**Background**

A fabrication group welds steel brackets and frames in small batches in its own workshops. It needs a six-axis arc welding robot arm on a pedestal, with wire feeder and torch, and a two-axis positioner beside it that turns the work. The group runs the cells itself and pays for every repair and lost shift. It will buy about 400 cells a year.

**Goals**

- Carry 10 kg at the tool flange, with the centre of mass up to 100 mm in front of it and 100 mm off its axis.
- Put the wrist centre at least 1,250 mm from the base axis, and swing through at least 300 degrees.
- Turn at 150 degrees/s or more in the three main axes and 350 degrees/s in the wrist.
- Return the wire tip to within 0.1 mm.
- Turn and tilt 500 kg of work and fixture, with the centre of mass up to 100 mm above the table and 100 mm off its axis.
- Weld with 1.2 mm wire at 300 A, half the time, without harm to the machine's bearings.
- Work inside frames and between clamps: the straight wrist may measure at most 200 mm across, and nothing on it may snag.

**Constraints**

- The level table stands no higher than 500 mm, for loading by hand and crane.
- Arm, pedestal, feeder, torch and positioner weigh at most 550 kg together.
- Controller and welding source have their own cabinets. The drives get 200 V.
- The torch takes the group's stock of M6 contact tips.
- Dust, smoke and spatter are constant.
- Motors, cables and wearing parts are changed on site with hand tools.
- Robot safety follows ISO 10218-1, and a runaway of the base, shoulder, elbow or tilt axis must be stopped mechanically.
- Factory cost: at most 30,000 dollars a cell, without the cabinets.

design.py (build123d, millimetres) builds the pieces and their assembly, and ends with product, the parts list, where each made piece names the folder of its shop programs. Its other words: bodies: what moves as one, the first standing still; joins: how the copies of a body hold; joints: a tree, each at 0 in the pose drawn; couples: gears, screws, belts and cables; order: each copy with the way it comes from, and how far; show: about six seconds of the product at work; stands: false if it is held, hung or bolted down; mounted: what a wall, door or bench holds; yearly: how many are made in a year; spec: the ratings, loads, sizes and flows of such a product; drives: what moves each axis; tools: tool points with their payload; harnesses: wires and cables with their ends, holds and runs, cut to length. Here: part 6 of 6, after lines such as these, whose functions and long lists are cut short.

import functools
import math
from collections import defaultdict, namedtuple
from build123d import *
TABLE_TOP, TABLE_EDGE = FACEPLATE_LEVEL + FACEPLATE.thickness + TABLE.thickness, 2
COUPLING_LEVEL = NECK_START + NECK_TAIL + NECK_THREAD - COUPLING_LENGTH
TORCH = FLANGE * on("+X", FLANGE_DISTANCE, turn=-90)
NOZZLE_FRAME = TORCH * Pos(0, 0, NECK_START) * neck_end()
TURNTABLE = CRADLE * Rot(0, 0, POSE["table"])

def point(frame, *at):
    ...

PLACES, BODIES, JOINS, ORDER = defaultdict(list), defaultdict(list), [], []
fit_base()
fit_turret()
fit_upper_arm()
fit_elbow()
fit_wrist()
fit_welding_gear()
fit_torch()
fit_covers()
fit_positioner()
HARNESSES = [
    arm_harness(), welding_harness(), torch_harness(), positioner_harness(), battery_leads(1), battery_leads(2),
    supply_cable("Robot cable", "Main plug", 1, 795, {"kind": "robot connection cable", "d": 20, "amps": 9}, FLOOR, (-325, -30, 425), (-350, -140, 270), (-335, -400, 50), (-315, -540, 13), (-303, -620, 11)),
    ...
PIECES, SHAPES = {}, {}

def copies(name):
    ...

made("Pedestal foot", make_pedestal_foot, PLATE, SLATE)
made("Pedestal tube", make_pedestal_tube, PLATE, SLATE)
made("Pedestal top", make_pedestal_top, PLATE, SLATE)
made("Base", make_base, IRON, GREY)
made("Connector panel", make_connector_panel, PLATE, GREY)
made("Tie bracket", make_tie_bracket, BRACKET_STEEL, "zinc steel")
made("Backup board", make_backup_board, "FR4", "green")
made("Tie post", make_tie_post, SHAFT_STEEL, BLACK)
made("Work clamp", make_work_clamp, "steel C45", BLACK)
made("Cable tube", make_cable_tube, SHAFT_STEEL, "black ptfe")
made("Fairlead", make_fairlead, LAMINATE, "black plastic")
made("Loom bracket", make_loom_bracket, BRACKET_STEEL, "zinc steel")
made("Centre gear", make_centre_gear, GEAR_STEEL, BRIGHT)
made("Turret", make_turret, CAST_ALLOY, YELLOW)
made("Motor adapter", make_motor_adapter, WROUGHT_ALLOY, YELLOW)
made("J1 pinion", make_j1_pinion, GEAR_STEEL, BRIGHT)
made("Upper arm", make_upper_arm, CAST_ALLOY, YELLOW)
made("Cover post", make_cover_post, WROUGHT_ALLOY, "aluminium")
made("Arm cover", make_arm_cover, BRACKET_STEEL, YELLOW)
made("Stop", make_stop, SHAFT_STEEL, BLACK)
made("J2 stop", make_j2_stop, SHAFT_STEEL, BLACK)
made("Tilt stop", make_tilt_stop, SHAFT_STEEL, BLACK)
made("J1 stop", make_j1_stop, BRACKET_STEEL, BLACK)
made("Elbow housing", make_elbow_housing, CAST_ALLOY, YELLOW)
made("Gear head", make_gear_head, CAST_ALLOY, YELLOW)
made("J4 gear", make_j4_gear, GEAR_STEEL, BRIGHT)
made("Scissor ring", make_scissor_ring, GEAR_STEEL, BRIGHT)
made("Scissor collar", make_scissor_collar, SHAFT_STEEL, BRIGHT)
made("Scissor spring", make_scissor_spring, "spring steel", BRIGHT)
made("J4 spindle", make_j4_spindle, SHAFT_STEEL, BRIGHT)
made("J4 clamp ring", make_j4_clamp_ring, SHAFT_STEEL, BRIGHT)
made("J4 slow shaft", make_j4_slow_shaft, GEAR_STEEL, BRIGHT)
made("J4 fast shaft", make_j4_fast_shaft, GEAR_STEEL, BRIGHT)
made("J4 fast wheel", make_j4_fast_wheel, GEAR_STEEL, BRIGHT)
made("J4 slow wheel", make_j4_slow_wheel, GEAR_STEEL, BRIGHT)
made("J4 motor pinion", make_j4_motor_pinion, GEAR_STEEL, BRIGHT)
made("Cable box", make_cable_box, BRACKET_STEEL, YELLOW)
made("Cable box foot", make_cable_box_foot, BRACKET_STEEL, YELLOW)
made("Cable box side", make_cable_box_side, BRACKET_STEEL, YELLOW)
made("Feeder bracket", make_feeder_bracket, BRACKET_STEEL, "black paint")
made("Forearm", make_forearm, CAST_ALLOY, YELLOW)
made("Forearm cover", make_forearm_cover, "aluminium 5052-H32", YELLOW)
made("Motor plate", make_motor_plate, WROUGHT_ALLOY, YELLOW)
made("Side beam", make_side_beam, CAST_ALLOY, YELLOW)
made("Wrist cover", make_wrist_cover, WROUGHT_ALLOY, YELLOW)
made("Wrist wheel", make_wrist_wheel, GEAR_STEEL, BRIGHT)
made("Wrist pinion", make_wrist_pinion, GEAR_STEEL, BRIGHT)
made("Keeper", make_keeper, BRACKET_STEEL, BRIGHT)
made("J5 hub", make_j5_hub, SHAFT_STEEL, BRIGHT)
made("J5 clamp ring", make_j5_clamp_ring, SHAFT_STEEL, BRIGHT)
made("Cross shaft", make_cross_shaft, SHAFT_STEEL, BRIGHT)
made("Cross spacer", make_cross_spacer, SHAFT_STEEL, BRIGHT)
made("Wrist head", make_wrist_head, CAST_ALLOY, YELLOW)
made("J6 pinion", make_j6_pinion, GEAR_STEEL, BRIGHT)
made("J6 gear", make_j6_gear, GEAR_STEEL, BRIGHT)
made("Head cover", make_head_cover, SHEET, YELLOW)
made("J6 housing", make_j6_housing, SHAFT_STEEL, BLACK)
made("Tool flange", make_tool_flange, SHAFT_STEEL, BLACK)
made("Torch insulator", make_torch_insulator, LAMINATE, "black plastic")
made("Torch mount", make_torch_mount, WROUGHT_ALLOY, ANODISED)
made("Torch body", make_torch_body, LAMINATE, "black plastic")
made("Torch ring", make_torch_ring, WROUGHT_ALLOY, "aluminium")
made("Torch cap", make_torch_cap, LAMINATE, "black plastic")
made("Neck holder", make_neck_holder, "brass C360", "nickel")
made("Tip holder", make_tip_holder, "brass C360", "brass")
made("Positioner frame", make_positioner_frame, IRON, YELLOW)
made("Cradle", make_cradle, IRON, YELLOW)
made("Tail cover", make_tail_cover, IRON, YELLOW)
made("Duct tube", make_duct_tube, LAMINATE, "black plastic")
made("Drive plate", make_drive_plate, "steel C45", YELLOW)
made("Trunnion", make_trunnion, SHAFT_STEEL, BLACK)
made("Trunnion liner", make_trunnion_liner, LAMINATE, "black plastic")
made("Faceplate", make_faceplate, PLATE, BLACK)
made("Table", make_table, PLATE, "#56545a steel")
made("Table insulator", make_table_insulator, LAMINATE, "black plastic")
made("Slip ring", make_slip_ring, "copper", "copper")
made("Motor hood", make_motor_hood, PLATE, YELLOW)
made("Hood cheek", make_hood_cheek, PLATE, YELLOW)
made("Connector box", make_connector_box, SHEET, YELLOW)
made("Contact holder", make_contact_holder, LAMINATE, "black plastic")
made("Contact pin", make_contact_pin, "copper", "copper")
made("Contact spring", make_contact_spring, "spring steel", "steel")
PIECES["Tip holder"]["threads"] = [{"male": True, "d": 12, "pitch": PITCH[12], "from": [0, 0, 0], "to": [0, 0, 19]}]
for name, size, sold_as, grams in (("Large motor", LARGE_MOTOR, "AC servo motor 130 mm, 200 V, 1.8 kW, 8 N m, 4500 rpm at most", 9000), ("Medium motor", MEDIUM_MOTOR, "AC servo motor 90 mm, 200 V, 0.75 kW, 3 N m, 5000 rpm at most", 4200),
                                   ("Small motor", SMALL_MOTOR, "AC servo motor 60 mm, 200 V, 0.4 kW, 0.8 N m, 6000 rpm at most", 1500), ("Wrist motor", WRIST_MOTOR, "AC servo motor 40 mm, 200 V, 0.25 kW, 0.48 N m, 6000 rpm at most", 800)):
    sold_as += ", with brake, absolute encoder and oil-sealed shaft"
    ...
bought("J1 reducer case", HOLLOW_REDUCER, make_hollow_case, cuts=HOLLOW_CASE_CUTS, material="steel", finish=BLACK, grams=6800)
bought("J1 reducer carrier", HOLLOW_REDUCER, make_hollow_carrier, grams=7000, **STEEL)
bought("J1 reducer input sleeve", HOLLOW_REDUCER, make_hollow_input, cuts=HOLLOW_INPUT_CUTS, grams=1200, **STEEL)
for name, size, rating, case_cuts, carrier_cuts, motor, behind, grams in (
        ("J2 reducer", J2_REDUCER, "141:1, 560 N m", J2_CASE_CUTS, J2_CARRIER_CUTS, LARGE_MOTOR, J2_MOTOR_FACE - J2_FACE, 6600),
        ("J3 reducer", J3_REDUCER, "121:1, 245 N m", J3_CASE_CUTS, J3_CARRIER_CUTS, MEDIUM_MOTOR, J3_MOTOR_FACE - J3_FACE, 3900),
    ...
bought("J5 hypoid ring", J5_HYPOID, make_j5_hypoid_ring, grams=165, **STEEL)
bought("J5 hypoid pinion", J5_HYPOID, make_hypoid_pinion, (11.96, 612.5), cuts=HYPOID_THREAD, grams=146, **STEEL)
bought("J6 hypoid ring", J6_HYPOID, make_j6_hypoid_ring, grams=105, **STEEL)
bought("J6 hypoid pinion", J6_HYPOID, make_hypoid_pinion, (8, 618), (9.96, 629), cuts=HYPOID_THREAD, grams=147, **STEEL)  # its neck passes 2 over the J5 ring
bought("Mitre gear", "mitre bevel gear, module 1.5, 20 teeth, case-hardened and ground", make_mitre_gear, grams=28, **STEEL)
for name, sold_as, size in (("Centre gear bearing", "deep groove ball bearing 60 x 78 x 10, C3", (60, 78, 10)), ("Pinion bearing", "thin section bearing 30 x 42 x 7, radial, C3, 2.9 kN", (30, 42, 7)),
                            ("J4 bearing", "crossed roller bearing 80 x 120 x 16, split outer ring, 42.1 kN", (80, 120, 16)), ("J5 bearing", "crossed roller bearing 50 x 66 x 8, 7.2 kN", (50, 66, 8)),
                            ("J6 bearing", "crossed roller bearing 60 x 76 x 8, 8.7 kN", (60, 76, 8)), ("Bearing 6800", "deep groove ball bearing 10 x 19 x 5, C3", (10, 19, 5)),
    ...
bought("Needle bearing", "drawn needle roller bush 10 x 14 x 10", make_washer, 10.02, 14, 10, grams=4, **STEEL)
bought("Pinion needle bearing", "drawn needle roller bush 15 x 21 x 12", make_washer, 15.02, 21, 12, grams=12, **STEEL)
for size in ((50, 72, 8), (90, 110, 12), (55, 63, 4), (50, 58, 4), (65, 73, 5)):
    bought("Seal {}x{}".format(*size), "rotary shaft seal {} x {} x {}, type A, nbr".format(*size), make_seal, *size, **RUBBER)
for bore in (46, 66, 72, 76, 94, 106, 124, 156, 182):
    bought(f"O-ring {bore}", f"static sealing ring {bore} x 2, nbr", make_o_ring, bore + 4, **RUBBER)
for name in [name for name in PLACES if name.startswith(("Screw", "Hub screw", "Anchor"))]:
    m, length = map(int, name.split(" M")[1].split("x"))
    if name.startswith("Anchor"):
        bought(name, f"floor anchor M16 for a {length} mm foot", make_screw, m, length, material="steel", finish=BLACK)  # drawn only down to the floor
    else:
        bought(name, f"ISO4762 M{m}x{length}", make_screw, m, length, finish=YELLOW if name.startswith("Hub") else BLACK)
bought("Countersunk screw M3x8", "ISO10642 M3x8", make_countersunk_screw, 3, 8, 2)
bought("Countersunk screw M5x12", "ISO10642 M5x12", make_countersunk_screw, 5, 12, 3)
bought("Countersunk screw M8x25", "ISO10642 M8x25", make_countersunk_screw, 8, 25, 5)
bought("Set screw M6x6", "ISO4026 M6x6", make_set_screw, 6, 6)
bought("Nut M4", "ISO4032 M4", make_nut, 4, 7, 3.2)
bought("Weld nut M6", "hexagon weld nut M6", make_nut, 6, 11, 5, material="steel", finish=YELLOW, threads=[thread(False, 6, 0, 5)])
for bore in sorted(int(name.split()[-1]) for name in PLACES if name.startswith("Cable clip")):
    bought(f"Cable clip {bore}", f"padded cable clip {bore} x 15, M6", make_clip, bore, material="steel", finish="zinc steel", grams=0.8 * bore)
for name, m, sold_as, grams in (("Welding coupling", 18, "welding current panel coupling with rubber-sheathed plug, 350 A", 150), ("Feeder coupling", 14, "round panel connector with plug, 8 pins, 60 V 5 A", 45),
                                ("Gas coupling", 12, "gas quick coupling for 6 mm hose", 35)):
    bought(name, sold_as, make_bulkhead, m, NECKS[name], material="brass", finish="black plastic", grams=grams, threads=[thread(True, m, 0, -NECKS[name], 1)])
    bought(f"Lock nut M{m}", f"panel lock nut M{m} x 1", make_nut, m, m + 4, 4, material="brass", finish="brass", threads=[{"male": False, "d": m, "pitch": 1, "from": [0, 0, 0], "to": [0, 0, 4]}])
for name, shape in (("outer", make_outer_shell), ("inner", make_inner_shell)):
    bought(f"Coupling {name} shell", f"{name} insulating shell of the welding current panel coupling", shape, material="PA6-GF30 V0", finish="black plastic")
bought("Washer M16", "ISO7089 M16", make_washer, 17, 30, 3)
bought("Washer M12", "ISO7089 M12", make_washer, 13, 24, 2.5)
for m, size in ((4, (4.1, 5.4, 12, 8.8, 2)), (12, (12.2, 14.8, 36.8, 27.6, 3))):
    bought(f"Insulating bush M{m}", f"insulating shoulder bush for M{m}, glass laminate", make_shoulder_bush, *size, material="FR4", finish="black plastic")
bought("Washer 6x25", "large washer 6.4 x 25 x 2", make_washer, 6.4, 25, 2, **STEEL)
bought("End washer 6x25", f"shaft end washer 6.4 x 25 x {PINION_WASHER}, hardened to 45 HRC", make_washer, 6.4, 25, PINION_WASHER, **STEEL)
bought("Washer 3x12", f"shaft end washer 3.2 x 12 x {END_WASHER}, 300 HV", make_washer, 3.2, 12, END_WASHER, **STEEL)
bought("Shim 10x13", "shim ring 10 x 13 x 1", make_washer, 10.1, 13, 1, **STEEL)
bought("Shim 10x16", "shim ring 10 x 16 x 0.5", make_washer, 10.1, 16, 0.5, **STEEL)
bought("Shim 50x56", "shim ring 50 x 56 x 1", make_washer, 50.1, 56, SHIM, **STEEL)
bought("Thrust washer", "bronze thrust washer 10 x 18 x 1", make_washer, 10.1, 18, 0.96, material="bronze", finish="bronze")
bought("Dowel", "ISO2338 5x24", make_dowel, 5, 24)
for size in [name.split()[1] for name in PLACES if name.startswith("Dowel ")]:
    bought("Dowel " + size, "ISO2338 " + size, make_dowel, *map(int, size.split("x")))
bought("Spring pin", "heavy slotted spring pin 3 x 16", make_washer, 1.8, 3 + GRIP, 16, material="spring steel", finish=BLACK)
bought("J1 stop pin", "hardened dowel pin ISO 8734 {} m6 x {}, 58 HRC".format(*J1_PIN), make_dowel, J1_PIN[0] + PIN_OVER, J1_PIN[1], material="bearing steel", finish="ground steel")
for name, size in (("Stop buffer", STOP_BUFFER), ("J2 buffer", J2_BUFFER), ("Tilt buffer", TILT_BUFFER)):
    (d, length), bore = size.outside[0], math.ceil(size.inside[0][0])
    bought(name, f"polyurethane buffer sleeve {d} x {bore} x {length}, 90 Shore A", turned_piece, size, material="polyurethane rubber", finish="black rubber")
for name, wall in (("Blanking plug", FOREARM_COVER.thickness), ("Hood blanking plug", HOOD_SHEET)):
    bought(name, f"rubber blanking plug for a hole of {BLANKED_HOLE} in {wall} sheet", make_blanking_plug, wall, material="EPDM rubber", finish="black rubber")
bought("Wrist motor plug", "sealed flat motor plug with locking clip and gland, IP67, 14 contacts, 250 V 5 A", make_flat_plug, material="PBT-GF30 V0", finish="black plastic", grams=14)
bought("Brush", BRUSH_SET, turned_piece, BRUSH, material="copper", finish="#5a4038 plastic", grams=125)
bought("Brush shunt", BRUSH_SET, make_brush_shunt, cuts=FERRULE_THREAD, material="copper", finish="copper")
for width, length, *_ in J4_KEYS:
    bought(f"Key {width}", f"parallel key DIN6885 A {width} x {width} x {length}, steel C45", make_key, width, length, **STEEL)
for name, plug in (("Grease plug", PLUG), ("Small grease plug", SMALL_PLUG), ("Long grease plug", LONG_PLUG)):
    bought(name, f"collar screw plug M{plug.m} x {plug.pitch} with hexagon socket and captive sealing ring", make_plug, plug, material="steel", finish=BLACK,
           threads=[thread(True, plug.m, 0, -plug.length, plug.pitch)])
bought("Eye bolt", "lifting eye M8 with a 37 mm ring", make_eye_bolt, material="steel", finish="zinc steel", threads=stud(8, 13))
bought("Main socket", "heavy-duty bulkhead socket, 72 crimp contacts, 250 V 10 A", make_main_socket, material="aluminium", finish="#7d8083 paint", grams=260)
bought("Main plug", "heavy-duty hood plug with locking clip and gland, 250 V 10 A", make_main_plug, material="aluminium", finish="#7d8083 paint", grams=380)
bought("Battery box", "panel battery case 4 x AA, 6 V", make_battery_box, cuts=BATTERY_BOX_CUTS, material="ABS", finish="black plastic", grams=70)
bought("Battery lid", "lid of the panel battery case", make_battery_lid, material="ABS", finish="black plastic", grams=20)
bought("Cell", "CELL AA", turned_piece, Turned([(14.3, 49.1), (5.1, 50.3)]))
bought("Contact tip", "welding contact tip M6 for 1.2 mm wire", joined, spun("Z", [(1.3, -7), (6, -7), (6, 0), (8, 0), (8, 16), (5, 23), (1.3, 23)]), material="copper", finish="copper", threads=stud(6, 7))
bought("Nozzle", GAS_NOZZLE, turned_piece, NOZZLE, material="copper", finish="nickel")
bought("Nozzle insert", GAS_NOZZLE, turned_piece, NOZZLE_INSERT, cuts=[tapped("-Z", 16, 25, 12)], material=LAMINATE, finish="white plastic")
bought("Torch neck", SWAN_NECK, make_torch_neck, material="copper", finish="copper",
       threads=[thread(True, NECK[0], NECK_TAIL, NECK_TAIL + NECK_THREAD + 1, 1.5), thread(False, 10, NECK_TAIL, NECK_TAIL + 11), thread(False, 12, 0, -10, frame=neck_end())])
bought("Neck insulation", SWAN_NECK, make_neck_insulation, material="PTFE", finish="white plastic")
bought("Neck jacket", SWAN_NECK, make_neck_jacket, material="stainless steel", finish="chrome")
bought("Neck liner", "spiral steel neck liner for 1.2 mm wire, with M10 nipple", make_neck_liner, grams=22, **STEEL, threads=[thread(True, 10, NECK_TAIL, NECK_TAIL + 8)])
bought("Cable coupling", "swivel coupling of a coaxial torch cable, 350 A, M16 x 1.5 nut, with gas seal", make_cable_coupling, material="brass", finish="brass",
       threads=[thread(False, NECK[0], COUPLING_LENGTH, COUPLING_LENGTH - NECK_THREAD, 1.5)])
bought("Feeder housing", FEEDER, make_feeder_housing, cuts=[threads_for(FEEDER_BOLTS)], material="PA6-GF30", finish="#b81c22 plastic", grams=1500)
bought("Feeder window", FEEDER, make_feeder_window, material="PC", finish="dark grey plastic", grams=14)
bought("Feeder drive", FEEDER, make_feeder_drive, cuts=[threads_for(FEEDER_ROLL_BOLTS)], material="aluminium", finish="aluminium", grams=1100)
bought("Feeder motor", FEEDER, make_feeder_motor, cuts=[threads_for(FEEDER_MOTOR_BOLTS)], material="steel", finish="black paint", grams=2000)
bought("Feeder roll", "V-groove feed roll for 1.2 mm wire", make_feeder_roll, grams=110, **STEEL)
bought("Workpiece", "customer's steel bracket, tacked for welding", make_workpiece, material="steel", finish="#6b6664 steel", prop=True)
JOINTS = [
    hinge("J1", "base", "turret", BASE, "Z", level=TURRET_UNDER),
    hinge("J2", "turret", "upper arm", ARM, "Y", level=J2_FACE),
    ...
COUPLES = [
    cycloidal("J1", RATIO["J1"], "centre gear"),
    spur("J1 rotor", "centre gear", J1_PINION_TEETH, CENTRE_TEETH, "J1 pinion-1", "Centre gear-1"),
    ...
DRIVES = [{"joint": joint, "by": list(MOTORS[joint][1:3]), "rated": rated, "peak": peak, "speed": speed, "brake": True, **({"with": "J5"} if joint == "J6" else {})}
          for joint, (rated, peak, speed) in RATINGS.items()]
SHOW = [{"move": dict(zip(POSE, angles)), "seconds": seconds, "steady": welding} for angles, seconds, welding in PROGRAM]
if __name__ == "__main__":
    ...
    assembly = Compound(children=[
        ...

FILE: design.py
        *copies("Screw M4x70"),  # Screw M4x70
        *copies("Cable box"),  # Cable box
        *copies("Cable box foot"),  # Cable box foot
        *copies("Cable box side"),  # Cable box side
        *copies("Screw M5x12"),  # Screw M5x12
        *copies("Connector panel"),  # Connector panel
        *copies("Main socket"),  # Main socket
        *copies("Main plug"),  # Main plug
        *copies("Battery box"),  # Battery box
        *copies("Cell"),  # Cell
        *copies("Battery lid"),  # Battery lid
        *copies("Backup board"),  # Backup board
        *copies("Welding coupling"),  # Welding coupling
        *copies("Coupling outer shell"),  # Coupling outer shell
        *copies("Coupling inner shell"),  # Coupling inner shell
        *copies("Lock nut M18"),  # Lock nut M18
        *copies("Feeder coupling"),  # Feeder coupling
        *copies("Lock nut M14"),  # Lock nut M14
        *copies("Gas coupling"),  # Gas coupling
        *copies("Lock nut M12"),  # Lock nut M12
        *copies("Screw M6x16"),  # Screw M6x16
        *copies("Cover post"),  # Cover post
        *copies("Arm cover"),  # Arm cover
        *copies("Weld nut M6"),  # Weld nut M6
        *copies("Cable clip 21"),  # Cable clip 21
        *copies("Cable clip 17"),  # Cable clip 17
        *copies("Wrist motor plug"),  # Wrist motor plug
        *copies("Forearm cover"),  # Forearm cover
        *copies("Positioner frame"),  # Positioner frame
        *copies("Tilt reducer case"),  # Tilt reducer case
        *copies("Tilt reducer carrier"),  # Tilt reducer carrier
        *copies("Tilt reducer input gear"),  # Tilt reducer input gear
        *copies("Cradle"),  # Cradle
        *copies("Contact holder"),  # Contact holder
        *copies("Contact pin"),  # Contact pin
        *copies("Contact spring"),  # Contact spring
        *copies("Brush"),  # Brush
        *copies("Brush shunt"),  # Brush shunt
        *copies("Washer 6x25"),  # Washer 6x25
        *copies("Screw M8x16"),  # Screw M8x16
        *copies("Faceplate"),  # Faceplate
        *copies("Slip ring"),  # Slip ring
        *copies("Countersunk screw M5x12"),  # Countersunk screw M5x12
        *copies("Table insulator"),  # Table insulator
        *copies("Positioner reducer case"),  # Positioner reducer case
        *copies("Positioner reducer carrier"),  # Positioner reducer carrier
        *copies("Positioner reducer input gear"),  # Positioner reducer input gear
        *copies("Insulating bush M12"),  # Insulating bush M12
        *copies("Washer M12"),  # Washer M12
        *copies("Screw M12x60"),  # Screw M12x60
        *copies("O-ring 156"),  # O-ring 156
        *copies("Long grease plug"),  # Long grease plug
        *copies("Screw M8x60"),  # Screw M8x60
        *copies("Blanking plug"),  # Blanking plug
        *copies("Screw M8x30"),  # Screw M8x30
        *copies("Cable clip 19"),  # Cable clip 19
        *copies("Duct tube"),  # Duct tube
        *copies("Cable clip 25"),  # Cable clip 25
        *copies("Motor hood"),  # Motor hood
        *copies("Hood cheek"),  # Hood cheek
        *copies("Hood blanking plug"),  # Hood blanking plug
        *copies("Screw M12x55"),  # Screw M12x55
        *copies("Drive plate"),  # Drive plate
        *copies("Tail bearing outer ring"),  # Tail bearing outer ring
        *copies("Tail bearing inner ring"),  # Tail bearing inner ring
        *copies("Trunnion"),  # Trunnion
        *copies("Screw M6x70"),  # Screw M6x70
        *copies("Trunnion liner"),  # Trunnion liner
        *copies("Tilt stop"),  # Tilt stop
        *copies("Tilt buffer"),  # Tilt buffer
        *copies("Table"),  # Table
        *copies("Countersunk screw M8x25"),  # Countersunk screw M8x25
        *copies("Dowel 10x20"),  # Dowel 10x20
        *copies("Screw M10x10"),  # Screw M10x10
        *copies("Eye bolt"),  # Eye bolt
        *copies("Connector box"),  # Connector box
        *copies("Nut M4"),  # Nut M4
        *copies("Tail cover"),  # Tail cover
        *copies("Anchor M16x35"),  # Anchor M16x35
        *copies("Workpiece"),  # Workpiece
        *copies("Work clamp"),  # Work clamp
        *copies("Screw M10x40"),  # Screw M10x40
    ])

product = {
    "name": "Six-axis arc welding robot with two-axis positioner",
    "yearly": 400,
    "pieces": PIECES,
    "bodies": dict(BODIES),
    "joins": JOINS,
    "joints": JOINTS,
    "couples": COUPLES,
    "drives": DRIVES,
    "tools": [{"on": "Tool flange-1", "at": point(TORCH, 0, 0, 0), "payload_kg": 10}, {"on": "Table-1", "at": point(TURNTABLE, 0, 0, TABLE_TOP), "payload_kg": 500}],
    "harnesses": HARNESSES,
    "order": ORDER,
    "show": SHOW,
    "stands": False,
    "mounted": ["Pedestal foot-1", "Positioner frame-1", *(copy for copy in BODIES["base"] if copy.startswith("Anchor"))],
    "spec": {"grams": 493000, "volts": 200,
             "flows": [{"of": "argon", "bar": 0.1, "in": point(TORCH, 2, 0, COUPLING_LEVEL + 10), "out": point(NOZZLE_FRAME, 6, 0, 40), "bore": 2}]},
}
